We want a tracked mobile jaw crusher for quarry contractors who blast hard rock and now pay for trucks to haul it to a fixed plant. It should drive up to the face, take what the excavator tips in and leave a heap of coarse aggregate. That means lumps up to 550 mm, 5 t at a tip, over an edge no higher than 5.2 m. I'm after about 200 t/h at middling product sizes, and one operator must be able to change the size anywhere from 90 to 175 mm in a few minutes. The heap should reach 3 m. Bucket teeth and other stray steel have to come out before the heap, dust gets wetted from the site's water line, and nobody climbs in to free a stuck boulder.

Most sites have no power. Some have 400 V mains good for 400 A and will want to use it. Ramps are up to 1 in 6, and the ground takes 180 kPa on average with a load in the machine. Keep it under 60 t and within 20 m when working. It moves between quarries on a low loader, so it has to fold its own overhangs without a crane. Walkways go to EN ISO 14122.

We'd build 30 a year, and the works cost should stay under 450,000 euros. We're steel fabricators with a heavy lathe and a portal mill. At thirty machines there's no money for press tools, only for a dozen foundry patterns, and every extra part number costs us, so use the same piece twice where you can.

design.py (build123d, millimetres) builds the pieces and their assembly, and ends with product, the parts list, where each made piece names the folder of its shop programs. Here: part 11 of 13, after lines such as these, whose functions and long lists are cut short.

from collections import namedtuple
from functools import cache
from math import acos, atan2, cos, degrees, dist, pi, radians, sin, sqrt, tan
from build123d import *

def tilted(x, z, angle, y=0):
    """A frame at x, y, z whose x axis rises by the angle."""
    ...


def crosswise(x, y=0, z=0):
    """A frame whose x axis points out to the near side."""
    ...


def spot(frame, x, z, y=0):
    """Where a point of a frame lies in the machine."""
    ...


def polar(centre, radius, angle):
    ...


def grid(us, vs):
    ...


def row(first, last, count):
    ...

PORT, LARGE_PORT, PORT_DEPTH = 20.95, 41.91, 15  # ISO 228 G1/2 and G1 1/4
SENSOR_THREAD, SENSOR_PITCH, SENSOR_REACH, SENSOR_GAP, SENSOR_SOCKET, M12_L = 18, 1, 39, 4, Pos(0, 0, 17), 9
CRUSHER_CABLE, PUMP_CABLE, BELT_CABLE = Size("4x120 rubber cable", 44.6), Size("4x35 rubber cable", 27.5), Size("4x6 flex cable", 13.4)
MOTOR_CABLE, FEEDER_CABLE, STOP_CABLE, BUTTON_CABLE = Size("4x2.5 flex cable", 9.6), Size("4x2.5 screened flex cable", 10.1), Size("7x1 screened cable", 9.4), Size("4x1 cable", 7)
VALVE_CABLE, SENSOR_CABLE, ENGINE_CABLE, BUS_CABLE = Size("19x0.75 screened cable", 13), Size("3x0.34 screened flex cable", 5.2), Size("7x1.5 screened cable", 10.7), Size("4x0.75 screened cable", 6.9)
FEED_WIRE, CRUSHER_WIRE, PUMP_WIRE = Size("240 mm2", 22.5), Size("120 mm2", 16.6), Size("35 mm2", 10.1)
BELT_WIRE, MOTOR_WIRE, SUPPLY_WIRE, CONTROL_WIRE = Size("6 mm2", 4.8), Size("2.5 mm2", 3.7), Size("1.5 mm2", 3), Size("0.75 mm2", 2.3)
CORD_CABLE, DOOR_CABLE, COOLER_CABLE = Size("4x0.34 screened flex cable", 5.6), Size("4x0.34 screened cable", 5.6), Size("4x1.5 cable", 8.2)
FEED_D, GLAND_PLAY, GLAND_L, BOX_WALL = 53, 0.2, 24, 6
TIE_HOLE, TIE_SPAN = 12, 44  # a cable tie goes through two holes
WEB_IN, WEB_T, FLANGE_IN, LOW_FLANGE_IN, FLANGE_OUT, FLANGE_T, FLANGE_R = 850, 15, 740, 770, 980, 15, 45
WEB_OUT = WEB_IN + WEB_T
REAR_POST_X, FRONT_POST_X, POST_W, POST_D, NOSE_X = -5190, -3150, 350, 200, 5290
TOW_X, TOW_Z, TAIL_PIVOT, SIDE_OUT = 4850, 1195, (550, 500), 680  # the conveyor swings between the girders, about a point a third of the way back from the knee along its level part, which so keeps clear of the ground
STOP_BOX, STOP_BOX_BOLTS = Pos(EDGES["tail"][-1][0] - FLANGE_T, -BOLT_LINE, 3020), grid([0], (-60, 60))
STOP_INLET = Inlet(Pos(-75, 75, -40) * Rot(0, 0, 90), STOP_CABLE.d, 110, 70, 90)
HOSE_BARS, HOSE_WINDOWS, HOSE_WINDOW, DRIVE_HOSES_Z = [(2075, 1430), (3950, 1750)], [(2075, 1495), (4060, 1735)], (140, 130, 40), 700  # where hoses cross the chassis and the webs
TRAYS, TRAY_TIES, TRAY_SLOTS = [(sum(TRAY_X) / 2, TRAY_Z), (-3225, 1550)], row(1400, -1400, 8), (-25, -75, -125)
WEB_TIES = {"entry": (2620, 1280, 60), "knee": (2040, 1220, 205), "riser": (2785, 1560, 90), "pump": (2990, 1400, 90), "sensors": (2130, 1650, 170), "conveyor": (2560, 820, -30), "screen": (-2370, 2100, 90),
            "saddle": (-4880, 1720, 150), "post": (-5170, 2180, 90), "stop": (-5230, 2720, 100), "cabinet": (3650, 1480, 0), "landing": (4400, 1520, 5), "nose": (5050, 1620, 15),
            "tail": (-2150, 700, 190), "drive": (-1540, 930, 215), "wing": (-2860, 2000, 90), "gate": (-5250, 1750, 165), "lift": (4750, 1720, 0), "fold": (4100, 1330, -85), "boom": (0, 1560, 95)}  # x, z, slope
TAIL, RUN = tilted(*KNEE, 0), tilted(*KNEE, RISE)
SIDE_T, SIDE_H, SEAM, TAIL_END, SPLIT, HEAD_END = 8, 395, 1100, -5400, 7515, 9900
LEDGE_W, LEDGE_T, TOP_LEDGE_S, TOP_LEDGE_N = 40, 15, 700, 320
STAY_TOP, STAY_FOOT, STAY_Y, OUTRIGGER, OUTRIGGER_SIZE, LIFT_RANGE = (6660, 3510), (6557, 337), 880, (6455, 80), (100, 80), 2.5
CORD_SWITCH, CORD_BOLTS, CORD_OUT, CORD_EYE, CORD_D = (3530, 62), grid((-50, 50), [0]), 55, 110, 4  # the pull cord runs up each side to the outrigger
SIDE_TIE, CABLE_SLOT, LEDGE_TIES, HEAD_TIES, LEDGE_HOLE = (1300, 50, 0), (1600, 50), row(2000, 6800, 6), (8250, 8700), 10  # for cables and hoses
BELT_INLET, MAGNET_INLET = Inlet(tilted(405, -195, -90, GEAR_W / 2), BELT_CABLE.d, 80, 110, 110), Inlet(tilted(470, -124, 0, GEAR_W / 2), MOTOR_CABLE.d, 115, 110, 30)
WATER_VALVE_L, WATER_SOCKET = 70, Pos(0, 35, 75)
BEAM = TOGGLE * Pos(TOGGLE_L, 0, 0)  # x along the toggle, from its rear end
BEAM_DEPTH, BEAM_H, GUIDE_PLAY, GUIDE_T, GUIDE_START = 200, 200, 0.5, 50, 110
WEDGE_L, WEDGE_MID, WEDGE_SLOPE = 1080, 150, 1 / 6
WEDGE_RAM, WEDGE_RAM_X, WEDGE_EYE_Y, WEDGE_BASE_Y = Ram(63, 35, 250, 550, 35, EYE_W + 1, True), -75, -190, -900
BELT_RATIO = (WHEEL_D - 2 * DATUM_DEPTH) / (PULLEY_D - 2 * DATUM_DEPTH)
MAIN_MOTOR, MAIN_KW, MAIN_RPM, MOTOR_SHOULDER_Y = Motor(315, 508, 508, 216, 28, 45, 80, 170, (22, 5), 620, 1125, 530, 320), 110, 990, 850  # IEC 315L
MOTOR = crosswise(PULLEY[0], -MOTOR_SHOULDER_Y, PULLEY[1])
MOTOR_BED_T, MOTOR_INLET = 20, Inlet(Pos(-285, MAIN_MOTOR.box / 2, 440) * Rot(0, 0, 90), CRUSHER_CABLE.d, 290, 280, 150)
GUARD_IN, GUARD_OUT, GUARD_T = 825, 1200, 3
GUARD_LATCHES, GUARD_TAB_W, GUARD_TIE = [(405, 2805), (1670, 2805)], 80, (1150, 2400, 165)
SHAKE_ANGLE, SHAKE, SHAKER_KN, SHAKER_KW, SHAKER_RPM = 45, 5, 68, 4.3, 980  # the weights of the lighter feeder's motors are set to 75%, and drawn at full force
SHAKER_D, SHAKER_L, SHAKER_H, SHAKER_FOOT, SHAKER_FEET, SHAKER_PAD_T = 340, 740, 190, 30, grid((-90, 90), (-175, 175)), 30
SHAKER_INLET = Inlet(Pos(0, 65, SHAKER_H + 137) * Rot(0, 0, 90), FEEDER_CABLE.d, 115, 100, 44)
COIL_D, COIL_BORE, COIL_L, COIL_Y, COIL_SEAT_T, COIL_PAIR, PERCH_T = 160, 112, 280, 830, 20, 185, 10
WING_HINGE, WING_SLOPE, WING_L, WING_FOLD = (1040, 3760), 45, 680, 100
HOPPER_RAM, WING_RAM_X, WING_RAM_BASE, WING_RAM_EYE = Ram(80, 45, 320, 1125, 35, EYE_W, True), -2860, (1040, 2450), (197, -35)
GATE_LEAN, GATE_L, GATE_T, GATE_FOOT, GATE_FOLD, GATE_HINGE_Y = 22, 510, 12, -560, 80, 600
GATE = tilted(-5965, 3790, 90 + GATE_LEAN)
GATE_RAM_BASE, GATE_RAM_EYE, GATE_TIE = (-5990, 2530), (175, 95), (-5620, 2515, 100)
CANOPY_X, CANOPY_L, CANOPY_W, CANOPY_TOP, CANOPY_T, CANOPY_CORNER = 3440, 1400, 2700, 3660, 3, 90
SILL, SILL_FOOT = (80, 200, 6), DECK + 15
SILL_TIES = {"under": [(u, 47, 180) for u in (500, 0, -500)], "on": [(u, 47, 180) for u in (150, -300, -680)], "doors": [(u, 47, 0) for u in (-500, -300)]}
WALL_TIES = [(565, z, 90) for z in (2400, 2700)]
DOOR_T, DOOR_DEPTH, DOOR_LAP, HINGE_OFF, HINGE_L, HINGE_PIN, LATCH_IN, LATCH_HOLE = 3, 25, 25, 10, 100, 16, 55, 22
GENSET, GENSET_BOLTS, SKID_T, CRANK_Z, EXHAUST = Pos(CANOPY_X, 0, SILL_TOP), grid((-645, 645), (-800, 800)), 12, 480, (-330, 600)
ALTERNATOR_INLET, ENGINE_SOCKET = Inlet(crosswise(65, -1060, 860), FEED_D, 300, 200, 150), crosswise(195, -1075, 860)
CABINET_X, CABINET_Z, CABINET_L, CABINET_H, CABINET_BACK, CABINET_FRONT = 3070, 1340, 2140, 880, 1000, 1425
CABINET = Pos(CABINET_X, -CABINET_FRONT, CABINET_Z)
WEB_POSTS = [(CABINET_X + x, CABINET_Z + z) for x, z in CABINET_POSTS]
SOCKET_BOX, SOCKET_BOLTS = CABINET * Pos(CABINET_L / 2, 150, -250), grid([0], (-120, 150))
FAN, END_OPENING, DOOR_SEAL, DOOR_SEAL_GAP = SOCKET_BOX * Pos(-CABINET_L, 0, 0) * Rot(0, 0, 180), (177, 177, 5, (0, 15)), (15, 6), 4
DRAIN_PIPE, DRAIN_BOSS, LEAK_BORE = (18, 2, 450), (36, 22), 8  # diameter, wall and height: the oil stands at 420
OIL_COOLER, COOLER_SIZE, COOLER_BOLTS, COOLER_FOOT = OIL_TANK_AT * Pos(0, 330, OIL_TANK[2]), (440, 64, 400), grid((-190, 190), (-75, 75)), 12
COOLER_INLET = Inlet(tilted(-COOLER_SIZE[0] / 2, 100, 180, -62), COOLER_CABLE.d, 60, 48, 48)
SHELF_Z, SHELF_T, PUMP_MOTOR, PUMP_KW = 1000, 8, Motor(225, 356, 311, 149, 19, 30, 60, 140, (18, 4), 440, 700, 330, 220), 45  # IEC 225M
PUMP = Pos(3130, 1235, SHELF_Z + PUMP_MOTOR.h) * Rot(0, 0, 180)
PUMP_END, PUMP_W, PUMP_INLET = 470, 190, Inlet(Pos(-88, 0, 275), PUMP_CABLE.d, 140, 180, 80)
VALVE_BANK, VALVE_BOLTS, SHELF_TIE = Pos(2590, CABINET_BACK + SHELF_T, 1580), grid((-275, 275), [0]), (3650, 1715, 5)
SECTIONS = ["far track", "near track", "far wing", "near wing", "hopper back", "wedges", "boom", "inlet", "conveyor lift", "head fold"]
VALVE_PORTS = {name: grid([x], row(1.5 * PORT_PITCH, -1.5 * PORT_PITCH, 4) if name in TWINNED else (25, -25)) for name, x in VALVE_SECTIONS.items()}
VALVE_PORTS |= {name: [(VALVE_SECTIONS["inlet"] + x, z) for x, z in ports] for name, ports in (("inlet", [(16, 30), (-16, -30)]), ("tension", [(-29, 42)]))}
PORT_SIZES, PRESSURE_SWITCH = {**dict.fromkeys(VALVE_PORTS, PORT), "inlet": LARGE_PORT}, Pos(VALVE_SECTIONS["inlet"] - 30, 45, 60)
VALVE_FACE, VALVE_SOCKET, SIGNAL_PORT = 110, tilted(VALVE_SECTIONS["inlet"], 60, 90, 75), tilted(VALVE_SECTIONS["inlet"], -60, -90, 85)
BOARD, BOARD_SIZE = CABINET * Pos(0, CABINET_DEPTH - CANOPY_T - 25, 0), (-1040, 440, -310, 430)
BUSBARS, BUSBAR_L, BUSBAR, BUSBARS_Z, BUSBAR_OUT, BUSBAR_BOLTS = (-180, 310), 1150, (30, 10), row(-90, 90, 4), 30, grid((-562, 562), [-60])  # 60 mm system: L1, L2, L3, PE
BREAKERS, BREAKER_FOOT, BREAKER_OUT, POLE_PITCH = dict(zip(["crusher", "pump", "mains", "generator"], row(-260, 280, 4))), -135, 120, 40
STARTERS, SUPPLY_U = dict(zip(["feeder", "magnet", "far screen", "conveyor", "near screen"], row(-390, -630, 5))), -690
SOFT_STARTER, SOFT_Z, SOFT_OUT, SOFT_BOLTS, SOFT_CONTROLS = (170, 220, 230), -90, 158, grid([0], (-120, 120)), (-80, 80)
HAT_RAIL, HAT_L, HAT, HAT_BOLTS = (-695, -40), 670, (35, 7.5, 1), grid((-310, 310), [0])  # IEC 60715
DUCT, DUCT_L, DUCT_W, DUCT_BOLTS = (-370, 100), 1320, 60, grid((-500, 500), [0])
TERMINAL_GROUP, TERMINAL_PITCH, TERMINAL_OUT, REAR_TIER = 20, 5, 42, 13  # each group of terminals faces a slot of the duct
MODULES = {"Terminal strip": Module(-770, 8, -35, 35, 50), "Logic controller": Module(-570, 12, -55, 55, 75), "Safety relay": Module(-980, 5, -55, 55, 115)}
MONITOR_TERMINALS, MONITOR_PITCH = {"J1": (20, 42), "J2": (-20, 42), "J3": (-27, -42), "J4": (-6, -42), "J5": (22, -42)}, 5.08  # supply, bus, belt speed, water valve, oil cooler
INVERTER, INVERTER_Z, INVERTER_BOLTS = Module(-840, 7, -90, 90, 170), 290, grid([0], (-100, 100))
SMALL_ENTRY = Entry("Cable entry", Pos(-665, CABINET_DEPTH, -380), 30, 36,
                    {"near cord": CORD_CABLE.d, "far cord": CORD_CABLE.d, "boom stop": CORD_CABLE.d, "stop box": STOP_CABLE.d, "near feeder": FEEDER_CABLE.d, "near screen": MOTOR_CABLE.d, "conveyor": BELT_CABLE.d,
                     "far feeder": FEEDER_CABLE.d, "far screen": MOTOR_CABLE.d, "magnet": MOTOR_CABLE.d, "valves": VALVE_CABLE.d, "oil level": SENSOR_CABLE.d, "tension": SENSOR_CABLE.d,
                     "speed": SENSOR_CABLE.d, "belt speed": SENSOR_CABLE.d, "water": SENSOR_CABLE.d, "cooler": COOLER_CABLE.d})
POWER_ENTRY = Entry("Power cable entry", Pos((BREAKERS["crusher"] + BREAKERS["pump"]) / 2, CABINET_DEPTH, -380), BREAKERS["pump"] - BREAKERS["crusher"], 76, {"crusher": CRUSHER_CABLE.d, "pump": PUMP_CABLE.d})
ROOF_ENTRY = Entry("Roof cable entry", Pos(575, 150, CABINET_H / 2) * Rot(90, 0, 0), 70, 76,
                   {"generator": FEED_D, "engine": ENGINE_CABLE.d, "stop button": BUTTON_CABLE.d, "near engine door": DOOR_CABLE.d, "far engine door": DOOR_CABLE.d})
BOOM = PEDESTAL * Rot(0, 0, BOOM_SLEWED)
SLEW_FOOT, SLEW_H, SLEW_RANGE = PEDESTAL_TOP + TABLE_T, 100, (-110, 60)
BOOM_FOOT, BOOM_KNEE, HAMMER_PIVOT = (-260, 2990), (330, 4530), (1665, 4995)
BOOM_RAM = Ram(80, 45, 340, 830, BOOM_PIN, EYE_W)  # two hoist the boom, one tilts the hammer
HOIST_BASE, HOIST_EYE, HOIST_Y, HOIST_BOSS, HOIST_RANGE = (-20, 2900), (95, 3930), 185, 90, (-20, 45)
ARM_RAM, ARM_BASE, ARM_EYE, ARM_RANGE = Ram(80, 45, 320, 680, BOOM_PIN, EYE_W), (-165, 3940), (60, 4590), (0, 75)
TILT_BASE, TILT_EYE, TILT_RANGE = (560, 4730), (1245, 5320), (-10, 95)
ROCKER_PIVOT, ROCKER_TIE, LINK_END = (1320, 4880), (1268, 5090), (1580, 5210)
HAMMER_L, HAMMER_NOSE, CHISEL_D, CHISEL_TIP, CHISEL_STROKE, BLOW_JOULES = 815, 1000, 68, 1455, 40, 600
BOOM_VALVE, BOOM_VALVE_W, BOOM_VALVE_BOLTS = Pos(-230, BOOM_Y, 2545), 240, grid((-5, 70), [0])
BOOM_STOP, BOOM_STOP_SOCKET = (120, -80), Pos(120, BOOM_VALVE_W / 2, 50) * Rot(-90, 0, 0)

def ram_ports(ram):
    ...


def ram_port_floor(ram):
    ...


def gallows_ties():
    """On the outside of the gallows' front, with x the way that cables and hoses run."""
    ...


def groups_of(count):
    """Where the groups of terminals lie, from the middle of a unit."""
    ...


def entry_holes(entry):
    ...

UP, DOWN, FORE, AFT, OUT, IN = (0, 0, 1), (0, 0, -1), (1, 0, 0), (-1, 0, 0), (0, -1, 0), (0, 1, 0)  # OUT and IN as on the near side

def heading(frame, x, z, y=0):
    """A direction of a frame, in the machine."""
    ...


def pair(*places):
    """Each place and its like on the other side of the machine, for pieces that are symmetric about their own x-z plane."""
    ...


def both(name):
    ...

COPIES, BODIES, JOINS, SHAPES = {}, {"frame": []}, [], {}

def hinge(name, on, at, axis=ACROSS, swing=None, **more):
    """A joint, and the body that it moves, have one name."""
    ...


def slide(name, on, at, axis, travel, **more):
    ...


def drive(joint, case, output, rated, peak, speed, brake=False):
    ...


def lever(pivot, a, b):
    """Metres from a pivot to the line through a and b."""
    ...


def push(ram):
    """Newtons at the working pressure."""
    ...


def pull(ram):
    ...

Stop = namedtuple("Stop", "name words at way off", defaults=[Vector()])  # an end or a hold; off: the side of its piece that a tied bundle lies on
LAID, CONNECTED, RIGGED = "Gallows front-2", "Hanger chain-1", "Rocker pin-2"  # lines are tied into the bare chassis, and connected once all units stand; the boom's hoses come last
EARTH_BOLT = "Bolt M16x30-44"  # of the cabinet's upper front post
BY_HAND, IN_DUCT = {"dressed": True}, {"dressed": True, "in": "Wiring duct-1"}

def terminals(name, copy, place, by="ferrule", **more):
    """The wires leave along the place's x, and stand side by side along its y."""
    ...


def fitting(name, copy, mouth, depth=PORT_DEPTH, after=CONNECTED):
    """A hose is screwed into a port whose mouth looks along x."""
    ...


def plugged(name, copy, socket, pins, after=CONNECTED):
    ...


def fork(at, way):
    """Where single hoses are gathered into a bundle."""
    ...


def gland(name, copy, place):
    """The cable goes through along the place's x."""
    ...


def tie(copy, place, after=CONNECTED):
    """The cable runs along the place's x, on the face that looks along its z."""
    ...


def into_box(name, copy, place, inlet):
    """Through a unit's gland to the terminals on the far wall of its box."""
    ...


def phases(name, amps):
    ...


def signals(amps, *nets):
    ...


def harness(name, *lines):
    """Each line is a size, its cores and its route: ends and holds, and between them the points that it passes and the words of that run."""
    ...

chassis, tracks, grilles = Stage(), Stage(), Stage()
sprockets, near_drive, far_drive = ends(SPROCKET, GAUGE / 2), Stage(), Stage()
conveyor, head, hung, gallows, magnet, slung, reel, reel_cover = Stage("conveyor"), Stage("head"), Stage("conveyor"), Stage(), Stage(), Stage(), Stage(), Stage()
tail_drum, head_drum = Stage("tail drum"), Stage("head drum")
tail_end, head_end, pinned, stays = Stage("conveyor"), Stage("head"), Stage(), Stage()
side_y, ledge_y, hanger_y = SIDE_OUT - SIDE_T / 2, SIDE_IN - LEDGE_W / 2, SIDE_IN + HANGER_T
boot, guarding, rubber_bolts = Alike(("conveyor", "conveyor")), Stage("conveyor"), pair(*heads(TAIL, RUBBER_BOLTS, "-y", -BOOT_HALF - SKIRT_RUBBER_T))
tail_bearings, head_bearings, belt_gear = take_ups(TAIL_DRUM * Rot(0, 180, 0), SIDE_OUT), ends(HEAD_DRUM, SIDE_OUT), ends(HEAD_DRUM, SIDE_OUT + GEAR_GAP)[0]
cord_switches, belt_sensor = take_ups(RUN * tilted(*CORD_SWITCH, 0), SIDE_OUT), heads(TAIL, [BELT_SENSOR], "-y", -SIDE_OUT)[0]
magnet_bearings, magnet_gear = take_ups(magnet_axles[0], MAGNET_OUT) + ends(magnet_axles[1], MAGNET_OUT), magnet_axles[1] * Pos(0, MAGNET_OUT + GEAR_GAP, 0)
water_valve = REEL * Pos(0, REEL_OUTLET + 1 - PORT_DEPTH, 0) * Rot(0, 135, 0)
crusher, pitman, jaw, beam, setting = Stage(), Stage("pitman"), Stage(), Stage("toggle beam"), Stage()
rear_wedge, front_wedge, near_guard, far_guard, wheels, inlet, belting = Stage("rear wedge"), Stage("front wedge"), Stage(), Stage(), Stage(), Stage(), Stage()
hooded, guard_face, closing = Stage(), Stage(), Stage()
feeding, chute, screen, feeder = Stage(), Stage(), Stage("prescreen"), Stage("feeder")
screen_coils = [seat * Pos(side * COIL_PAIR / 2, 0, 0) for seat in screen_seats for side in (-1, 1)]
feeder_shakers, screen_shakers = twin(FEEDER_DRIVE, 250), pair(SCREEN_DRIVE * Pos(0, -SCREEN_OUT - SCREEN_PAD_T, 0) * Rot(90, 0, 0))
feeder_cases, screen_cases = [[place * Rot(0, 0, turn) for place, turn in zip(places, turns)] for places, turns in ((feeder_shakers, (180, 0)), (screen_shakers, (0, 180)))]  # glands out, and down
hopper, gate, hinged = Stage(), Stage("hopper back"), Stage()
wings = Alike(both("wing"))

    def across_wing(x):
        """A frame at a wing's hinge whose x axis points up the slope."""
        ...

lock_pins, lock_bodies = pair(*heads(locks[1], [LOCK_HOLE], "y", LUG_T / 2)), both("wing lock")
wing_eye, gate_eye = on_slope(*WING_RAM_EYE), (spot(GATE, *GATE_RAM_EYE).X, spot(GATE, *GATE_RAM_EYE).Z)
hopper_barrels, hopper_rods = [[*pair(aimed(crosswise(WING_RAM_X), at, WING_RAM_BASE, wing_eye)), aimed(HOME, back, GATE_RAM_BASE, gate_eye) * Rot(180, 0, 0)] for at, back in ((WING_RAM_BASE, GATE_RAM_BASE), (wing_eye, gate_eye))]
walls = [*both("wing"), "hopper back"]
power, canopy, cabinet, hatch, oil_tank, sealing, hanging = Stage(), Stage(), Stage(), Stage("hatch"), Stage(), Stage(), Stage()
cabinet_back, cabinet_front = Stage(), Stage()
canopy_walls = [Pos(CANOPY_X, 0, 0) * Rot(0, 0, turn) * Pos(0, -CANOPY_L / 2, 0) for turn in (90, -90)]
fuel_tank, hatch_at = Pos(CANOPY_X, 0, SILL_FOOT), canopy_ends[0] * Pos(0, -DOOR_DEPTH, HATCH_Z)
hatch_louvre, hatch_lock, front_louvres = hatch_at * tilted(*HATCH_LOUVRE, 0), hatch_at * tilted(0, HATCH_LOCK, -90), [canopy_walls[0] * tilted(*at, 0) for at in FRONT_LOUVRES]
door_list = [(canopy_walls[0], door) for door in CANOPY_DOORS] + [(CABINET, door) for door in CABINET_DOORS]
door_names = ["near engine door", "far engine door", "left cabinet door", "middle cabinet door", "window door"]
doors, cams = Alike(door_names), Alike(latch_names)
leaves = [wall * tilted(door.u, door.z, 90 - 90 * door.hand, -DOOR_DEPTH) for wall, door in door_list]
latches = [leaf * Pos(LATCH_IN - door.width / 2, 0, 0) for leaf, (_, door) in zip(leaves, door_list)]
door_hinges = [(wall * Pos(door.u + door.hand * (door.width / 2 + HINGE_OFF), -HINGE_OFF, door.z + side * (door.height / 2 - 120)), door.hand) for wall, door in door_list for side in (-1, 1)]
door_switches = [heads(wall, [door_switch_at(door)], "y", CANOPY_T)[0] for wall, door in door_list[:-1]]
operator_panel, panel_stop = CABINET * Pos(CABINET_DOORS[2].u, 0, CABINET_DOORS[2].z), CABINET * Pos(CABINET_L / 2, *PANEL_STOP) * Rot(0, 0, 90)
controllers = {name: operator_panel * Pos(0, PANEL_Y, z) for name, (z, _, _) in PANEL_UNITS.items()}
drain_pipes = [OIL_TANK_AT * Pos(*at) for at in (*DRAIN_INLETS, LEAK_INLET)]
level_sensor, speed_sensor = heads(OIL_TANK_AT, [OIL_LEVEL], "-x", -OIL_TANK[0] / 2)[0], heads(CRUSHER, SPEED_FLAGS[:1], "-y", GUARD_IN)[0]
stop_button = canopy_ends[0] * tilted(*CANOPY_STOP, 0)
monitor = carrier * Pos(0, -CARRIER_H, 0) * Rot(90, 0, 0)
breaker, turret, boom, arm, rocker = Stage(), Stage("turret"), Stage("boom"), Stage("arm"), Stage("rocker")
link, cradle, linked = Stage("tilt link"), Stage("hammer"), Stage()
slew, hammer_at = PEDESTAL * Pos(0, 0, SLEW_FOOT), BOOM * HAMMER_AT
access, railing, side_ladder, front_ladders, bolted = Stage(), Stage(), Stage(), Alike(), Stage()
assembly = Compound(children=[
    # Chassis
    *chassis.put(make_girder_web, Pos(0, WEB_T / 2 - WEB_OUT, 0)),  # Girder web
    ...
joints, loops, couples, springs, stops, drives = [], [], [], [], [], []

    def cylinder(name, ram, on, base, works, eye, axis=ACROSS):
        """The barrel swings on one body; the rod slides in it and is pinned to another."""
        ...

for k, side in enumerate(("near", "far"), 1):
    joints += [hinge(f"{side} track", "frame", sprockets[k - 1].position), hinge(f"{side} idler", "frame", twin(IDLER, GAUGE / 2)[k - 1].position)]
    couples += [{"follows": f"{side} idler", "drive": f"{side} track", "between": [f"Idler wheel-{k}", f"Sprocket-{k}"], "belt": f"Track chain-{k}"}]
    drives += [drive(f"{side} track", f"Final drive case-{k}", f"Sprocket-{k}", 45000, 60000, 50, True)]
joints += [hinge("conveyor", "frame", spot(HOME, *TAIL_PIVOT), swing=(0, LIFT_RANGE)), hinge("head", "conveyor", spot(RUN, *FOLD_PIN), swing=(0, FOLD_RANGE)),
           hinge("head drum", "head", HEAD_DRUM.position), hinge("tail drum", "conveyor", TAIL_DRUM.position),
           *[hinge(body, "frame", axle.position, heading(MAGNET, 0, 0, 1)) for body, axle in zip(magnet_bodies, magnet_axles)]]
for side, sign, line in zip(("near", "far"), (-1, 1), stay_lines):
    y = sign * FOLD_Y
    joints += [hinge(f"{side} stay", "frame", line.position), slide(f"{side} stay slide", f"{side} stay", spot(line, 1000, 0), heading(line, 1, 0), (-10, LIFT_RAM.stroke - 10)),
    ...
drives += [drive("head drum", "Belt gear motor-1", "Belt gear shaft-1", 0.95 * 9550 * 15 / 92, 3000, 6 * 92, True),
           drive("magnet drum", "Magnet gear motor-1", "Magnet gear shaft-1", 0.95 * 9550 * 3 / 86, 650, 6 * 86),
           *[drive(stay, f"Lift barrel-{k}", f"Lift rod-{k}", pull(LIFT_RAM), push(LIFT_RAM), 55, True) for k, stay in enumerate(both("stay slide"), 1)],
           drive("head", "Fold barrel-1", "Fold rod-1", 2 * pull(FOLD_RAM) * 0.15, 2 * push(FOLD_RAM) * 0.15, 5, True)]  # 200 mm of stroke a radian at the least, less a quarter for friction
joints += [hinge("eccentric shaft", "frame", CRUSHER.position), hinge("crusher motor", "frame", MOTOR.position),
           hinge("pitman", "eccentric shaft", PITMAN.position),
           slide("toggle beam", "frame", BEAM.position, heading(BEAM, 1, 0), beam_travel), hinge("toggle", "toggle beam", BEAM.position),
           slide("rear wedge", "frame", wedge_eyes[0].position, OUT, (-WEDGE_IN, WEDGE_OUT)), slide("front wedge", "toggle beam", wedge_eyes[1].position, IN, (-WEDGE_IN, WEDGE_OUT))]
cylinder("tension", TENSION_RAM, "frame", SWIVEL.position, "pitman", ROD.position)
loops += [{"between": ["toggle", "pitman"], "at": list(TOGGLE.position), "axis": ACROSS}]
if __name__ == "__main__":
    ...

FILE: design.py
    loops += [{"between": ["rear wedge", "front wedge"], "type": "slot", "at": list(spot(BEAM, BEAM_DEPTH + WEDGE_MID, 0)), "axis": list(heading(BEAM, 0, 1)), "along": list(heading(BEAM, WEDGE_SLOPE, 0, 1).normalized())}]
    shaft_torque = 0.96 * 9550 * MAIN_KW / MAIN_RPM * BELT_RATIO
    drives += [drive("eccentric shaft", "Crusher motor case-1", "Crusher motor shaft-1", shaft_torque, 2.4 * shaft_torque, 6 * MAIN_RPM / BELT_RATIO),
               *[drive(wedge, f"Wedge barrel-{k}", f"Wedge rod-{k}", pull(WEDGE_RAM), push(WEDGE_RAM), 20, True) for k, wedge in enumerate(("rear wedge", "front wedge"), 1)]]
    crusher.steps += [*pitman.aside("pitman"), *jaw.steps, *beam.aside("toggle beam", {"path": [list(heading(BEAM, 50, 0)), [0, -2500, 0]]}), *rear_wedge.aside("rear wedge", OUT), *front_wedge.aside("front wedge", heading(BEAM, WEDGE_SLOPE, 0, 1).normalized()), *setting.steps,
                      *inlet.aside("inlet hood"), *hooded.steps, *near_guard.aside("belt guard", OUT), *far_guard.aside("wheel guard", IN), *wheels.steps]
    belting.steps += [*guard_face.aside("guard face", OUT), *closing.steps]
    tracks.steps = [*near_drive.aside("near drive", OUT, 600), *far_drive.aside("far drive", IN, 600), *tracks.steps]  # the hoses are drawn out through the plate, and screwed on first

    shaker_torque = 9550 * SHAKER_KW / SHAKER_RPM
    coil_copies = COPIES["Feeder spring"] + COPIES["Front feeder spring"]
    for n, (body, shakers, coils) in enumerate((("prescreen", screen_shakers, coil_copies[:len(screen_coils)]), ("feeder", feeder_shakers, coil_copies[len(screen_coils):]))):
        joints += [slide(body, "frame", spot(coils[0][1].location, 0, COIL_L), heading(tilted(0, 0, SHAKE_ANGLE), 1, 0), (-SHAKE, SHAKE), lifts_off=True)]
        springs += [{"copy": name, "from": ["frame", list(spot(copy.location, 0, 0))], "to": [body, list(spot(copy.location, 0, COIL_L))]} for name, copy, _ in coils]
        for k, (name, place) in enumerate(zip(both(f"{body} shaker"), shakers), 1):
            joints += [hinge(name, body, spot(place, 0, SHAKER_H), heading(place, (-1) ** k, 0))]
            drives += [drive(name, f"Shaker case-{2 * n + k}", f"Shaker rotor-{2 * n + k}", shaker_torque, 2.5 * shaker_torque, 6 * SHAKER_RPM)]
    feeding.steps = [*chute.aside("chute"), *feeding.steps, *screen.aside("prescreen"), *feeder.aside("feeder")]

    # Hopper: the lock pins are drawn, and a cylinder folds each wall down.
    joints += [hinge("near wing", "frame", across_wing(FRONT_POST_X).position, FORE, (0, WING_FOLD)), hinge("far wing", "frame", pair(across_wing(FRONT_POST_X))[1].position, AFT, (0, WING_FOLD)),
               hinge("hopper back", "frame", GATE.position, OUT, (0, GATE_FOLD), after=dict.fromkeys(both("wing"), WING_FOLD)),
               *[slide(name, "hopper back", pin.position, heading(pin, 0, 1), (0, 500), loose=True) for name, pin in zip(lock_bodies, lock_pins)]]
    levers = 2 * [lever(WING_HINGE, WING_RAM_BASE, wing_eye)] + [lever((GATE.position.X, GATE.position.Z), GATE_RAM_BASE, gate_eye)]
    for k, (wall, barrel, rod, length) in enumerate(zip(walls, hopper_barrels, hopper_rods, levers), 1):
        cylinder(wall, HOPPER_RAM, "frame", barrel.position, wall, rod.position, heading(barrel, 0, 0, 1))
        drives += [drive(wall, f"Hopper barrel-{k}", f"Hopper rod-{k}", 0.9 * push(HOPPER_RAM) * length, push(HOPPER_RAM) * length, 8, True)]
    hopper.steps += [*gate.aside("hopper back", heading(GATE, 1, 0)), *wings.aside(both("wing"), (OUT, IN)), *hinged.steps]

    # Doors and hatch: each opens once its latch is turned. Each door is dropped onto its pins, and gets its cam through the next opening.
    for name, latch, (place, hand), (_, door) in zip(door_names, latches, door_hinges[::2], door_list):
        joints += [hinge(name, "frame", place.position, (0, 0, hand), (0, door.swing), lifts_off=True, after={f"{name} latch": 90}), hinge(f"{name} latch", name, latch.position, heading(latch, 0, 0, 1), (0, 90))]
    joints += [slide("hatch", "frame", hatch_at.position, UP, (0, 20), loose=True, after={"hatch latch": 90}), hinge("hatch latch", "hatch", hatch_lock.position, swing=(0, 90))]
    cabinet.steps = [*cabinet_back.steps, *cabinet_front.aside("cabinet front", OUT, 600), *cabinet.steps]
    power.steps = [*oil_tank.steps, *cabinet.aside("cabinet", OUT), *power.steps, *canopy.steps]
    for name, leaf, door, cam in reversed(list(zip(door_names, leaves, doors.stages, cams.stages))):
        sealing.steps += [*door.aside(name, {"path": [[0, 0, HINGE_PIN + 1], list(heading(leaf, 0, 0, -400))]}), *cam.steps]
    hanging.steps = [*sealing.steps, *hatch.aside("hatch", {"path": [[0, 0, -20], [0, -500, 0]]}), *hanging.steps]

    # Breaker boom: it slews, and three cylinder drives bring the chisel down into the crusher's mouth.
    boom_axis = heading(BOOM, 0, 0, 1)
    joints += [hinge("turret", "frame", spot(slew, 0, SLEW_H - 15), UP, SLEW_RANGE), hinge("boom", "turret", spot(BOOM, *BOOM_FOOT), boom_axis, HOIST_RANGE),
               hinge("arm", "boom", spot(BOOM, *BOOM_KNEE), boom_axis, ARM_RANGE), hinge("hammer", "arm", spot(BOOM, *HAMMER_PIVOT), boom_axis, TILT_RANGE),
               hinge("rocker", "arm", spot(BOOM, *ROCKER_PIVOT), boom_axis), hinge("tilt link", "rocker", spot(BOOM, *TILT_EYE), boom_axis),
               slide("chisel", "hammer", spot(hammer_at, HAMMER_NOSE - 100, 0), heading(hammer_at, 1, 0), (-CHISEL_STROKE, 0))]
    loops += [{"between": ["tilt link", "hammer"], "at": list(spot(BOOM, *LINK_END)), "axis": list(boom_axis)}]
    for name, y in zip(both("hoist"), (-HOIST_Y, HOIST_Y)):
        cylinder(name, BOOM_RAM, "turret", spot(BOOM, *HOIST_BASE, y), "boom", spot(BOOM, *HOIST_EYE, y), boom_axis)
    cylinder("arm", ARM_RAM, "boom", spot(BOOM, *ARM_BASE), "arm", spot(BOOM, *ARM_EYE), boom_axis)
    cylinder("tilt", BOOM_RAM, "arm", spot(BOOM, *TILT_BASE), "rocker", spot(BOOM, *TILT_EYE), boom_axis)
    hoist_arm, arm_arm = 2 * lever(BOOM_FOOT, HOIST_BASE, HOIST_EYE), lever(BOOM_KNEE, ARM_BASE, ARM_EYE)
    tilt_arm = lever(ROCKER_PIVOT, TILT_BASE, TILT_EYE) * lever(HAMMER_PIVOT, TILT_EYE, LINK_END) / lever(ROCKER_PIVOT, TILT_EYE, LINK_END)
    drives += [drive("turret", "Slew housing-1", "Slew ring-1", 6500, 8000, 12, True), drive("chisel", "Hammer-1", "Chisel-1", 1000 * BLOW_JOULES / CHISEL_STROKE, 1000 * BLOW_JOULES / CHISEL_STROKE, 800),
               *[drive(joint, f"{name} barrel-{k}", f"{name} rod-{k}", pull(ram) * length, push(ram) * length, 15, True)
                 for joint, name, k, ram, length in (("boom", "Boom", 1, BOOM_RAM, hoist_arm), ("arm", "Arm", 1, ARM_RAM, arm_arm), ("hammer", "Boom", 3, BOOM_RAM, tilt_arm))]]
    breaker.steps += [*turret.steps, *boom.aside("boom"), *arm.aside("arm"), *cradle.aside("hammer", heading(hammer_at, 1, 0)), *rocker.aside("rocker"), *link.aside("tilt link"), *linked.steps]

    access.steps += [*railing.aside("railing", OUT), *side_ladder.aside("side ladder", OUT), *front_ladders.aside(both("ladder"), (OUT, IN)), *bolted.steps]

    # Supplies. The generator gives 400 V, 360 A, or the mains do, through the socket box; two interlocked breakers feed the busbars (3 x 240 and earth).
    # A 120 wire bonds the earth bar to the cabinet and the chassis, under the bolt of a post.
    # 400 V from the busbars: crusher 110 kW, 200 A (breaker, soft starter, 4 x 120), oil pump 45 kW, 81 A (breaker, soft starter, 4 x 35), conveyor 15 kW, 29 A (starter, 4 x 6),
    # magnet 3 kW, 6.3 A (starter, 4 x 2.5), prescreen 2 x 4.3 kW, 9 A (a starter and 4 x 2.5 each), feeder 2 x 4.3 kW, 9 A (starter, inverter, 4 x 2.5 screened each).
    # 24 V, 20 A from the power supply. Through the logic controller: the fan, the touch screen (4 x 0.75), 18 valve solenoids (19 x 0.75), the crusher's speed, the tension pressure and the oil level (3 x 0.34),
    # sounder and beacon. Through the monitor board: the oil cooler's fan, 5 A, and its probe (4 x 1.5), the water valve, 0.35 A, and the belt's speed (3 x 0.34).
    # Stop buttons at the hopper (7 x 1), the canopy and the operator panel (4 x 1), one at the boom's levers, two pull cords and four door switches (4 x 0.34) open the safety relay, which trips the crusher's and the pump's breakers and cuts the coils and valves.
    # 24 V from the engine's battery: the generator controller (7 x 1.5), which stops the engine when the bus reports an open stop circuit.
    # Oil, 105 l/min: tank, pump, main bank, cooler, filter. The bank feeds two tracks, wedges, conveyor lift, head fold, hopper walls, the tension cylinder and the boom's lever valve.
    # Pump and track motors each have a leak line to the tank. Grease: four lines from the block at the walkway.
    # Water, 6 l/min at 3 bar: the site's supply, hose reel, valve, spray bar.
    cables = [{"d": CORD_D, "finish": "red plastic", "through": [["conveyor", list(spot(switch, along, 0, CORD_OUT)), list(heading(switch, 1, 0))] for along in (CORD_EYE + 9, OUTRIGGER[0] - CORD_SWITCH[0] + 50)]}
              for switch in cord_switches]

    # Wiring in the cabinet
    def on_board(u, out, z):
        return spot(BOARD, u, z, -out)

    def row_at(name, copy, u, out, z, slope, pitch=TERMINAL_PITCH):
        """A row of terminals on the mounting plate, whose wires leave upward (90) or downward (-90)."""
        return terminals(name, copy, Plane(on_board(u, out, z), (0, 0, slope), (0, slope, 0)).location, pitch=pitch)

    def poles(name):
        return row_at(f"{name} breaker", f"Circuit breaker-{list(BREAKERS).index(name) + 1}", BREAKERS[name], BREAKER_OUT, BUSBARS[1] + BREAKER_FOOT, -90, POLE_PITCH)

    def soft_poles(k, name, side):
        return row_at(f"{name} soft starter", f"Soft starter-{k}", BREAKERS[name], SOFT_OUT, SOFT_Z + side * SOFT_STARTER[1] / 2, 90 * side, POLE_PITCH)

    def under_bars(copy, u):
        return row_at(copy.lower(), copy, u, TERMINAL_OUT, BUSBARS[1] + BREAKER_FOOT, -90)

    def starter(name, group):
        return under_bars(f"Motor starter-{list(STARTERS).index(name) + 1}", STARTERS[name] + groups_of(2)[group])

    def module(name, group, below=False, out=TERMINAL_OUT):
        unit = MODULES[name]
        return row_at(f"{name.lower()} {group:g}".replace(".", ","), f"{name}-1", unit.u + groups_of(unit.groups)[0] + group * TERMINAL_GROUP, out, HAT_RAIL[1] + (unit.foot if below else unit.top), -90 if below else 90)

    def on_monitor(ref):
        u, z = MONITOR_TERMINALS[ref]
        way = heading(monitor, 0, 0, z).normalized()
        return Stop(ref, {"board": "Monitor board-1", "ref": ref, "out": list(way), "after": "Monitor board-1"}, spot(monitor, u, 6, z) + way * 10, way)

    def entered(entry, name):
        return gland(f"{name} entry", f"{entry.piece}-1", CABINET * entry.place * Pos(entry_holes(entry)[name], GLAND_L / 2 - BOX_WALL, 0) * Rot(0, 0, 90))

    def led_out(end, name, radius=85):
        """From terminals down, and in a quarter turn through the cabinet's back."""
        out = entered(SMALL_ENTRY, name)
        centre = (out.at.Y - GLAND_L / 2, out.at.Z + radius)
        return [end, *[(out.at.X + share * (end.at.X - out.at.X), *polar(centre, radius, angle)) for share, angle in ((0.14, 200), (0.03, 235))], out]

    def panel_plug(name, u, pins):
        return terminals(f"{name} controller", f"{name.capitalize()} controller-1", controllers[name] * Pos(u, 42, 0) * Rot(0, 0, 90), f"pluggable 5.08 {pins}")

    def button_end(k, place):
        return terminals("stop button", f"Stop button-{k}", place * Pos(0, 45, 0) * Rot(0, 0, 90), pitch=4)

    def channels(name):
        return [f"{name} {channel}" for channel in ("S11", "S12", "S21", "S22")]

    outgoing = list(SMALL_ENTRY.cables)
    earth_bar = terminals("earth bar", "Busbar set-1", BOARD * Pos(BUSBARS[0] + BUSBAR_L / 2, BUSBAR[1] / 2 - BUSBAR_OUT, BUSBARS[1] + BUSBARS_Z[-1]), after="Busbar set-1")
    earth_bolt = terminals("earth bolt", EARTH_BOLT, tilted(*WEB_POSTS[-1], 0, -CABINET_BACK - CANOPY_T) * Rot(0, 0, 180), "ring M16", after=EARTH_BOLT)

    def strip(name, below=False):
        return module("Terminal strip", outgoing.index(name) - 2, below)

    logic, safety = [[module(name, k) for k in range(MODULES[name].groups)] for name in ("Logic controller", "Safety relay")]
    inverter = [row_at("inverter", "Inverter-1", INVERTER.u + u, TERMINAL_OUT, INVERTER_Z + INVERTER.foot, -90) for u in reversed(groups_of(INVERTER.groups))]
    amps, warning, can_bus = {"conveyor": 29, "magnet": 6.3, **dict.fromkeys(both("screen") + both("feeder"), 9), "crusher": 200, "pump": 81, "all": 317}, ["sounder", "beacon", "0V"], ["CAN_H", "CAN_L"]
    in_duct = {"control supply": (MOTOR_WIRE, signals(10, "+24V", "0V"), under_bars("Power supply-1", SUPPLY_U + groups_of(2)[0]), logic[8]),
               "warning": (CONTROL_WIRE, signals(0.5, *warning), logic[0], module("Terminal strip", 1)),
               "stop circuit": (CONTROL_WIRE, signals(0.05, *channels("rear")), safety[0], module("Terminal strip", 0)),
               "safe supply": (CONTROL_WIRE, signals(5, "+24V", "0V", "+24V safe"), logic[2], safety[1]),
               "inverter feed": (BELT_WIRE, phases("inverter", 2 * amps["near feeder"]), starter("feeder", 0), inverter[0]),
               "monitor supply": (SUPPLY_WIRE, signals(6, "+24V", "0V"), under_bars("Power supply-1", SUPPLY_U + groups_of(2)[1]), on_monitor("J1")),
               "feeder speed": (CONTROL_WIRE, signals(0.02, "feeder run", "feeder speed", "0V"), logic[6], inverter[1])}
    for k, name in enumerate(STARTERS):
        in_duct[f"{name} coil"] = (CONTROL_WIRE, signals(0.3, f"{name} on", "0V"), logic[(4, 3, 1, 10, 9)[k]], starter(name, 1))
        if name in outgoing:
            in_duct[f"{name} feed"] = (BELT_WIRE if name == "conveyor" else MOTOR_WIRE, phases(name, amps[name]), starter(name, 0), strip(name))
    harnesses = []
    for k, (name, size, side) in enumerate((("crusher", CRUSHER_WIRE, "near feeder"), ("pump", PUMP_WIRE, "far feeder")), 1):
        control = row_at("soft starter", f"Soft starter-{k}", BREAKERS[name] + SOFT_CONTROLS[k - 1], TERMINAL_OUT, SOFT_Z + SOFT_STARTER[1] / 2, 90)
        in_duct |= {f"{name} run": (CONTROL_WIRE, signals(0.5, "+24V", "0V", f"{name} run"), logic[3 + 2 * k], control),
                    f"{name} trip": (CONTROL_WIRE, signals(0.2, f"{name} release", "0V"), safety[1 + k], under_bars(poles(name).words["on"], BREAKERS[name])),
                    f"{side} feed": (MOTOR_WIRE, phases(side, amps[side]), inverter[1 + k], strip(side))}
        harnesses += [harness(f"{name} link", (size, phases(f"{name} line", amps[name]), [poles(name), BY_HAND, soft_poles(k, name, 1)]))]
    for (name, (size, cores, a, b)), (out, z) in zip(in_duct.items(), grid(row(18, 50, 5), row(DUCT[1] - 18, DUCT[1] + 18, 5))):
        laid = IN_DUCT if abs(a.at.X - b.at.X) > TERMINAL_GROUP + 1 else BY_HAND  # or straight across it
        harnesses += [harness(name, (size, cores, [a, laid, *[on_board(end.at.X - CABINET_X, out, z) for end in (a, b)], b]))]
    fan, mains = [terminals(copy.lower(), copy, place * tilted(x, z, 180) * Rot(90, 0, 0), pitch=pitch) for copy, place, x, z, pitch in
                  (("Filter fan-1", FAN, -45, END_OPENING[3][1], TERMINAL_PITCH), ("Socket box-1", SOCKET_BOX, 0, END_OPENING[3][1], POLE_PITCH))]
    feed_gland, engine_gland, button_gland, *door_glands = [entered(ROOF_ENTRY, name) for name in ROOF_ENTRY.cables]
    alternator, panel_input = into_box("alternator", "Diesel generator-1", GENSET, ALTERNATOR_INLET), module("Safety relay", 4, out=REAR_TIER)
    harnesses += [
        harness("fan", (CONTROL_WIRE, signals(0.9, "fan", "0V"), [module("Logic controller", 10, True), {"cover": "sleeve"}, on_board(-650, 200, -230), fan])),
        harness("cabinet earth", (CRUSHER_WIRE, [("PE", "green-yellow", 0)], [earth_bar, BY_HAND, earth_bar.at + Vector(90, 0, 0), earth_bolt.at - Vector(90, CRUSHER_WIRE.d, 0), earth_bolt])),
        harness("mains feed", (FEED_WIRE, phases("mains", amps["all"]), [poles("mains"), BY_HAND, *[on_board(u, BREAKER_OUT, mains.at.Z - CABINET_Z) for u in (BREAKERS["mains"], 500)], mains.at - Vector(280, 0, 0), mains])),
        harness("generator feed", (FEED_WIRE, phases("generator", amps["all"]), [poles("generator"), BY_HAND, on_board(BREAKERS["generator"], BREAKER_OUT, -110), (feed_gland.at.X, feed_gland.at.Y, CABINET_Z - 110), feed_gland,
                                                                                {**BY_HAND, "cover": "sleeve"}, (feed_gland.at.X, feed_gland.at.Y, alternator[0].at.Z), alternator[0], {"cover": "ties"}, alternator[1]])),
        harness("engine", (ENGINE_CABLE, signals(3, "battery +", "battery -", "crank", "engine run", "engine CAN H", "engine CAN L", "charge"),
                           [panel_plug("generator", -50, 7), spot(CABINET, 600, 200, 215), engine_gland, engine_gland.at + Vector(30, 0, 800), engine_gland.at + Vector(58, 40, 1095), terminals("engine", "Diesel generator-1", GENSET * ENGINE_SOCKET, "M23 7")])),
        harness("touch screen", (BUS_CABLE, signals(0.8, "+24V", "0V", *can_bus), [logic[11], IN_DUCT, logic[11].at + Vector(0, 0, 80), on_board(250, TERMINAL_OUT, DUCT[1] - 20), on_board(330, TERMINAL_OUT, DUCT[1] - 20), panel_plug("plant", -40, 4)])),
        harness("monitor bus", (CONTROL_WIRE, signals(0.05, *can_bus), [module("Logic controller", 11, True), {"cover": "twisted"}, on_board(-440, 85, -105), on_board(-425, 85, 20), on_monitor("J2")])),
        harness("controller bus", (CONTROL_WIRE, signals(0.05, *can_bus), [panel_plug("plant", 50, 2), {"cover": "twisted"}, panel_plug("generator", 50, 2)])),
        harness("stop button", (BUTTON_CABLE, signals(0.05, *channels("canopy")), [safety[4], IN_DUCT, safety[4].at + Vector(0, 0, 90), on_board(250, TERMINAL_OUT, DUCT[1] + 20), on_board(330, TERMINAL_OUT, DUCT[1] + 20), button_gland,
                                                                                 spot(stop_button, -250, -500, 80), button_end(1, stop_button)])),
        harness("panel stop", (BUTTON_CABLE, signals(0.05, *channels("panel")), [panel_input, IN_DUCT, *[on_board(u, REAR_TIER, DUCT[1] - 8) for u in (panel_input.at.X - CABINET_X, 250, 330)],
                                                                               on_board(700, 60, DUCT[1]), spot(panel_stop, 0, 0, 170), button_end(2, panel_stop)]))]

    def guarded(name, *route):
        return DOOR_CABLE, signals(0.05, "+24V", "0V", f"{name} shut 1", f"{name} shut 2"), [*route, plugged(name, f"Door switch-{door_names.index(name) + 1}", door_switches[door_names.index(name)] * SENSOR_SOCKET, 4)]

    for k, (name, switch) in enumerate(zip(door_names[2:], door_switches[2:])):
        start, (x, _, z), y, floor = module("Safety relay", k, True), switch.position, 160 + 20 * k - CABINET_FRONT, CABINET_Z - CABINET_H / 2 + CANOPY_T
        pads = [Stop(f"pad {n}", {"by": "glue", "on": "Cabinet shell-1", "after": CONNECTED}, Vector(at, y, floor), Vector(FORE), Vector(UP)) for n, at in enumerate((start.at.X + 280, x - 150), 1)]
        low = floor + 0.3 + DOOR_CABLE.d / 2
        harnesses += [harness(name, guarded(name, start, BY_HAND, (start.at.X, start.at.Y, low), (start.at.X, y, low), pads[0], BY_HAND, pads[1], BY_HAND, (x - 120, y, low), (x, y, z)))]

    # Cables on the machine
    def web_tie(name, sign, turn=0):
        x, z, slope = WEB_TIES[name]
        return tie(f"Girder web-{1 + (sign > 0)}", tilted(x, z, slope + turn, sign * WEB_IN) * Rot(90 * sign, 0, 0))

    def tray_ties(k, sign, *slots, lane=1):
        x, z = TRAYS[k]
        return [tie(f"Hose tray-{2 * k + 1 + (sign > 0)}", Pos(x + TRAY_TIES[n], sign * (WEB_IN + sum(TRAY_SLOTS[lane:lane + 2]) / 2), z) * Rot(0, 0, 180)) for n in slots]

    def sill_ties(side, k=1):
        return [tie(f"Canopy sill-{k + 1}", canopy_walls[k] * Pos(u, v, SILL_FOOT) * Rot(0, 0, slope) * (Rot(180, 0, 0) if side == "under" else Pos(0, 0, SILL[2]))) for u, v, slope in SILL_TIES[side]]

    def up_gallows(sign, lane):
        """Cables take the inner lane (-1), hoses the outer, on either side of the magnet's chain."""
        first, *others = [tie(f"Gallows front-{1 + (sign > 0)}", Pos(0, sign * (STAY_Y + lane * TIE_SPAN / 2), 0) * place) for place in gallows_ties()]
        return [first, (5590, sign * (STAY_Y + 60 * lane), 2930), *others]

    def to_gallows(sign):
        return [*[web_tie(name, sign) for name in ("cabinet", "landing", "nose")], (5305, 730 * sign, 1700), (5520, 730 * sign, 2060), *up_gallows(sign, -1)]

    def through_web(end, name):
        *inside, out = led_out(end, name)
        return [*inside, out, (out.at.X, -WEB_IN, out.at.Z + 8)]

    def motor_line(name, size, *route):
        return size, phases(name, amps[name]), [*through_web(strip(name, True), name), *route]

    def power_lines(k, name, wire, cable, *route):
        """The jacket ends just inside the gland, and the cores are bent up to the soft starter."""
        start, out = soft_poles(k, name, -1), entered(POWER_ENTRY, name)
        at = out.at - out.way * (GLAND_L + 10)
        bared = Stop("jacket end", {"by": "strip", "at": list(at), "along": list(out.way), "after": CONNECTED}, at, out.way)
        return (wire, phases(name, amps[name]), [start, BY_HAND, (at.X, start.at.Y, at.Z), bared]), (cable, phases(name, amps[name]), [bared, out, *route])

    def sensor_line(name, start, copy, place, *route, nets=None, after=CONNECTED):
        return SENSOR_CABLE, signals(0.02, *nets or ("+24V", name), "0V"), [*through_web(start, name), *route, plugged(name, copy, place * SENSOR_SOCKET, 3, after)]

    def to_shakers(k, sign, *start):
        """Along the trays to the prescreen's and the feeder's motor of one side, and the way on from there."""
        screen_name, feeder_name = both("screen")[k], both("feeder")[k]
        front = [*start, *tray_ties(0, sign, 0, 2, 5, 7), (-1440, 750 * sign, 1300), (-1630, 750 * sign, 1563), *tray_ties(1, sign, 0)]
        rear = [*front, *tray_ties(1, sign, 2, 5, 7), web_tie("saddle", sign)]
        return rear, [motor_line(screen_name, MOTOR_CABLE, *front, (-2200, 715 * sign, 1730), web_tie("screen", sign), (-2370, 715 * sign, 2375),
                                 *into_box(screen_name, f"Shaker case-{k + 1}", screen_cases[k], SHAKER_INLET)),
                      motor_line(feeder_name, FEEDER_CABLE, *rear, (-5000, 700 * sign, 1880), (-4960, 560 * sign, 2150), *into_box(feeder_name, f"Shaker case-{k + 3}", feeder_cases[k], SHAKER_INLET))]

    def ledge_ties(piece, sign, places):
        return [tie(f"{piece}-{1 + (sign > 0)}", RUN * Pos(s, sign * (ledge_y - 12), LEDGE_T)) for s in places]

    def to_conveyor(sign):
        """In a bow that lets the conveyor sink, and through its side onto the ledge."""
        return [web_tie("conveyor", sign), (3000, 735 * sign, 640), tie(f"Conveyor side-{1 + (sign > 0)}", RUN * tilted(*SIDE_TIE, sign * SIDE_OUT) * Rot(-90 * sign, 0, 0)), spot(RUN, *CABLE_SLOT, sign * side_y),
                *ledge_ties("Conveyor ledge", sign, LEDGE_TIES[:2])]

    def cord_line(k, *route):
        name = both("cord")[k]
        return CORD_CABLE, signals(0.05, *channels(name)), [*through_web(module("Safety relay", 2 + k, True), name), *route, spot(cord_switches[k], -90, 0, -105), plugged(name, f"Pull cord switch-{k + 1}", cord_switches[k] * Rot(90, 0, 0), 4)]

    def door_line(k, entry):
        """From the relay's rear tier along the duct, through the roof, and in the front sill to an engine door."""
        start, ties = module("Safety relay", 2 + k, out=REAR_TIER), sill_ties("doors", 0)
        return guarded(door_names[k], start, IN_DUCT, *[on_board(u, REAR_TIER, DUCT[1] + 18 - 12 * k) for u in (start.at.X - CABINET_X, 250, 330)], entry,
                       (entry.at.X + 45, -1272, 1915), (3990, -1245, 1945), (4080, -1020, 1900), *ties, (4035, -215, 1960), (4020, door_switches[k].position.Y - 25, 2150))

    crossing = [(2540, -775, 1130), web_tie("entry", -1), web_tie("riser", -1), (2787, -735, 1790), *sill_ties("under")]
    down = [*crossing, (2787, 735, 1790), web_tie("riser", 1, 180)]
    to_sensors = [*down, (2560, 825, 1420), web_tie("sensors", 1)]
    to_rear, near_lines = to_shakers(0, -1, (2130, -770, 965), (1770, -750, 1035))
    _, far_lines = to_shakers(1, 1, *down, web_tie("entry", 1, 180), (1950, 800, 1170))
    solenoids = [f"{name} {port}" for name in SECTIONS if name != "inlet" for port in "AB"]
    harnesses += [
        harness("near loom", *near_lines, (STOP_CABLE, signals(0.5, *channels("rear"), *warning), [*through_web(module("Terminal strip", 0.5, True), "stop box"), *to_rear, web_tie("post", -1), web_tie("stop", -1),
                                                                                                 (-5350, -715, 2950), *into_box("stop box", "Stop box-1", STOP_BOX, STOP_INLET)]),
                (CORD_CABLE, signals(0.05, *channels("boom stop")), [*through_web(module("Safety relay", 4, True), "boom stop"), *to_rear[:4], (250, -735, 1130), (60, -810, 1380), web_tie("boom", -1), (-20, -715, 1800), (-60, -730, 2150),
                                                                    (-105, -950, 2530), plugged("boom stop", "Boom valve-1", BOOM_VALVE * BOOM_STOP_SOCKET, 4, "Boom valve-1")]),
                sensor_line("belt speed", on_monitor("J3"), "Speed sensor-1", belt_sensor, (2440, -750, 975), *to_rear[:6], (-1550, -765, 960), web_tie("tail", -1), (-2320, -748, 650), (-2400, -752, 510), (-2490, -800, 385), (-2630, -825, 335), nets=("+24V_AUX", "BELT"), after="Speed sensor-1")),
        harness("far loom", *far_lines,
                motor_line("magnet", MOTOR_CABLE, (2450, -770, 1020), (2530, -805, 1130), *down[1:], (3000, 835, 1400), *to_gallows(1), (6500, 480, 3230), (6700, 400, 3030), *into_box("magnet", "Magnet gear motor-1", magnet_gear, MAGNET_INLET)),
                (VALVE_CABLE, signals(0.8, *solenoids) + signals(2, "0V"), [*through_web(module("Logic controller", 2.5, True), "valves"), *crossing, (2700, WEB_OUT, 1785), (2705, 1015, 1785),
                                                                          terminals("valves", "Main valve bank-1", VALVE_BANK * VALVE_SOCKET, "M23 19")]),
                sensor_line("oil level", module("Logic controller", 6, True), "Level sensor-1", level_sensor, *to_sensors, (1990, 700, 1750), (1980, 620, 2050)),
                sensor_line("tension", module("Logic controller", 7, True), "Main valve bank-1", VALVE_BANK * PRESSURE_SWITCH, *crossing, (2682, WEB_OUT, 1775), (2676, 1000, 1778)),
                sensor_line("speed", module("Logic controller", 8, True), "Speed sensor-2", speed_sensor, *to_sensors, (1800, 710, 1680), (1500, 740, 2200),
                            tie("Wheel guard back-1", tilted(*GUARD_TIE, GUARD_IN) * Rot(90, 0, 0)), (1020, 715, 2393), after=LAID),
                (COOLER_CABLE, signals(5, "+24V_FAN", "FAN") + signals(0.01, "PROBE", "0V"),
                 [*through_web(on_monitor("J5"), "cooler"), *to_sensors, (1960, 705, 1720), (1900, 830, 1990), (2000, 1080, 2380), *into_box("cooler", "Oil cooler-1", OIL_COOLER, COOLER_INLET)]),
                (SENSOR_CABLE, signals(0.35, "+24V_AUX", "VALVE"), [*through_web(on_monitor("J4"), "water"), *crossing[:2], (2990, -790, 1440), *to_gallows(-1)[:-3], (5515, -780, 2700), (5500, -765, 2950), plugged("water", "Water valve-1", water_valve * WATER_SOCKET, 3)]),
                cord_line(1, *down, web_tie("entry", 1, 180), (2400, 835, 1000), *to_conveyor(1))),
        harness("engine doors", *[door_line(k, entry) for k, entry in enumerate(door_glands)]),
        harness("crusher motor", *power_lines(
            1, "crusher", CRUSHER_WIRE, CRUSHER_CABLE, (2810, -835, 1020), (2795, -750, 1220), (2730, -670, 1680), *[tie("Canopy rear wall-1", canopy_walls[1] * tilted(*at) * Rot(90, 0, 0)) for at in WALL_TIES],
            (2610, -565, 2960), *into_box("crusher motor", "Crusher motor case-1", MOTOR, MOTOR_INLET))),
        harness("pump motor", *power_lines(
            2, "pump", PUMP_WIRE, PUMP_CABLE, (2990, -865, 1005), (2990, -815, 1130), web_tie("pump", -1), (2880, -600, 1830), *sill_ties("on"), (2860, 1050, 1880), (2960, 1220, 1620),
            *into_box("pump motor", "Pump set-1", PUMP, PUMP_INLET))),
        harness("conveyor loom", cord_line(0, (2400, -770, 915), *to_conveyor(-1)), motor_line(
            "conveyor", BELT_CABLE, (2400, -770, 915), *to_conveyor(-1), *ledge_ties("Conveyor ledge", -1, LEDGE_TIES[2:]), spot(RUN, SPLIT, 20, -570), *ledge_ties("Head ledge", -1, HEAD_TIES),
            spot(RUN, 8930, -20, -600), spot(RUN, 9150, -290, -720), *into_box("conveyor", "Belt gear motor-1", belt_gear, BELT_INLET)))]

    # Hoses
    def hose(size, *route):
        return size, [], list(route)

    def before(end, by, aside=(0, 0, 0)):
        return end.at + end.way * by + Vector(aside)

    def fittings(name, copy, frame, mouths, after=CONNECTED):
        return [fitting(f"{name} {letter}", copy, frame * mouth, after=after) for letter, mouth in zip("ABCD", mouths)]

    def at_bank(section):
        return fittings(f"{section} port", "Main valve bank-1", VALVE_BANK, [Pos(x, VALVE_FACE, z) * Rot(0, 0, 90) for x, z in VALVE_PORTS[section]], "Main valve bank-1")

    def under_tank(name, k):
        return fitting(name, f"Drain pipe-{k + 1}", drain_pipes[k] * tilted(0, -DRAIN_BOSS[1], -90), after=f"Drain pipe-{k + 1}")

    def at_ram(copy, barrel, ram, after=CONNECTED):
        return fittings(copy.lower(), copy, barrel, [tilted(x, ram_port_floor(ram) + PORT_DEPTH, 90) for x, _ in ram_ports(ram)], after)

    def circuit(size, starts, route, ends, *last):
        """Flow and return, side by side; last: the points before each end, as a distance out from it and a shift."""
        return [hose(size, start, *route, *[before(end, *each) for each in last], end) for start, end in zip(starts, ends)]

    def over_bar(k):
        x, z = HOSE_BARS[k]
        return [tie(f"Guide bar-{k + 1}", crosswise(x, y, z)) for y in (640, 70, -500)]

    rear_hoses, front_hoses = [], []
    from_rear, from_front = [fork((2240, 1370, 1545), (-1, 0, -0.15)), (2110, 1290, 1512), (2078, 1130, 1485)], [fork((3020, 1340, 1670), (1, 0, 0.1)), tie("Pump shelf-1", tilted(*SHELF_TIE, CABINET_BACK + SHELF_T) * Rot(-90, 0, 0)), (3930, 1050, 1740)]
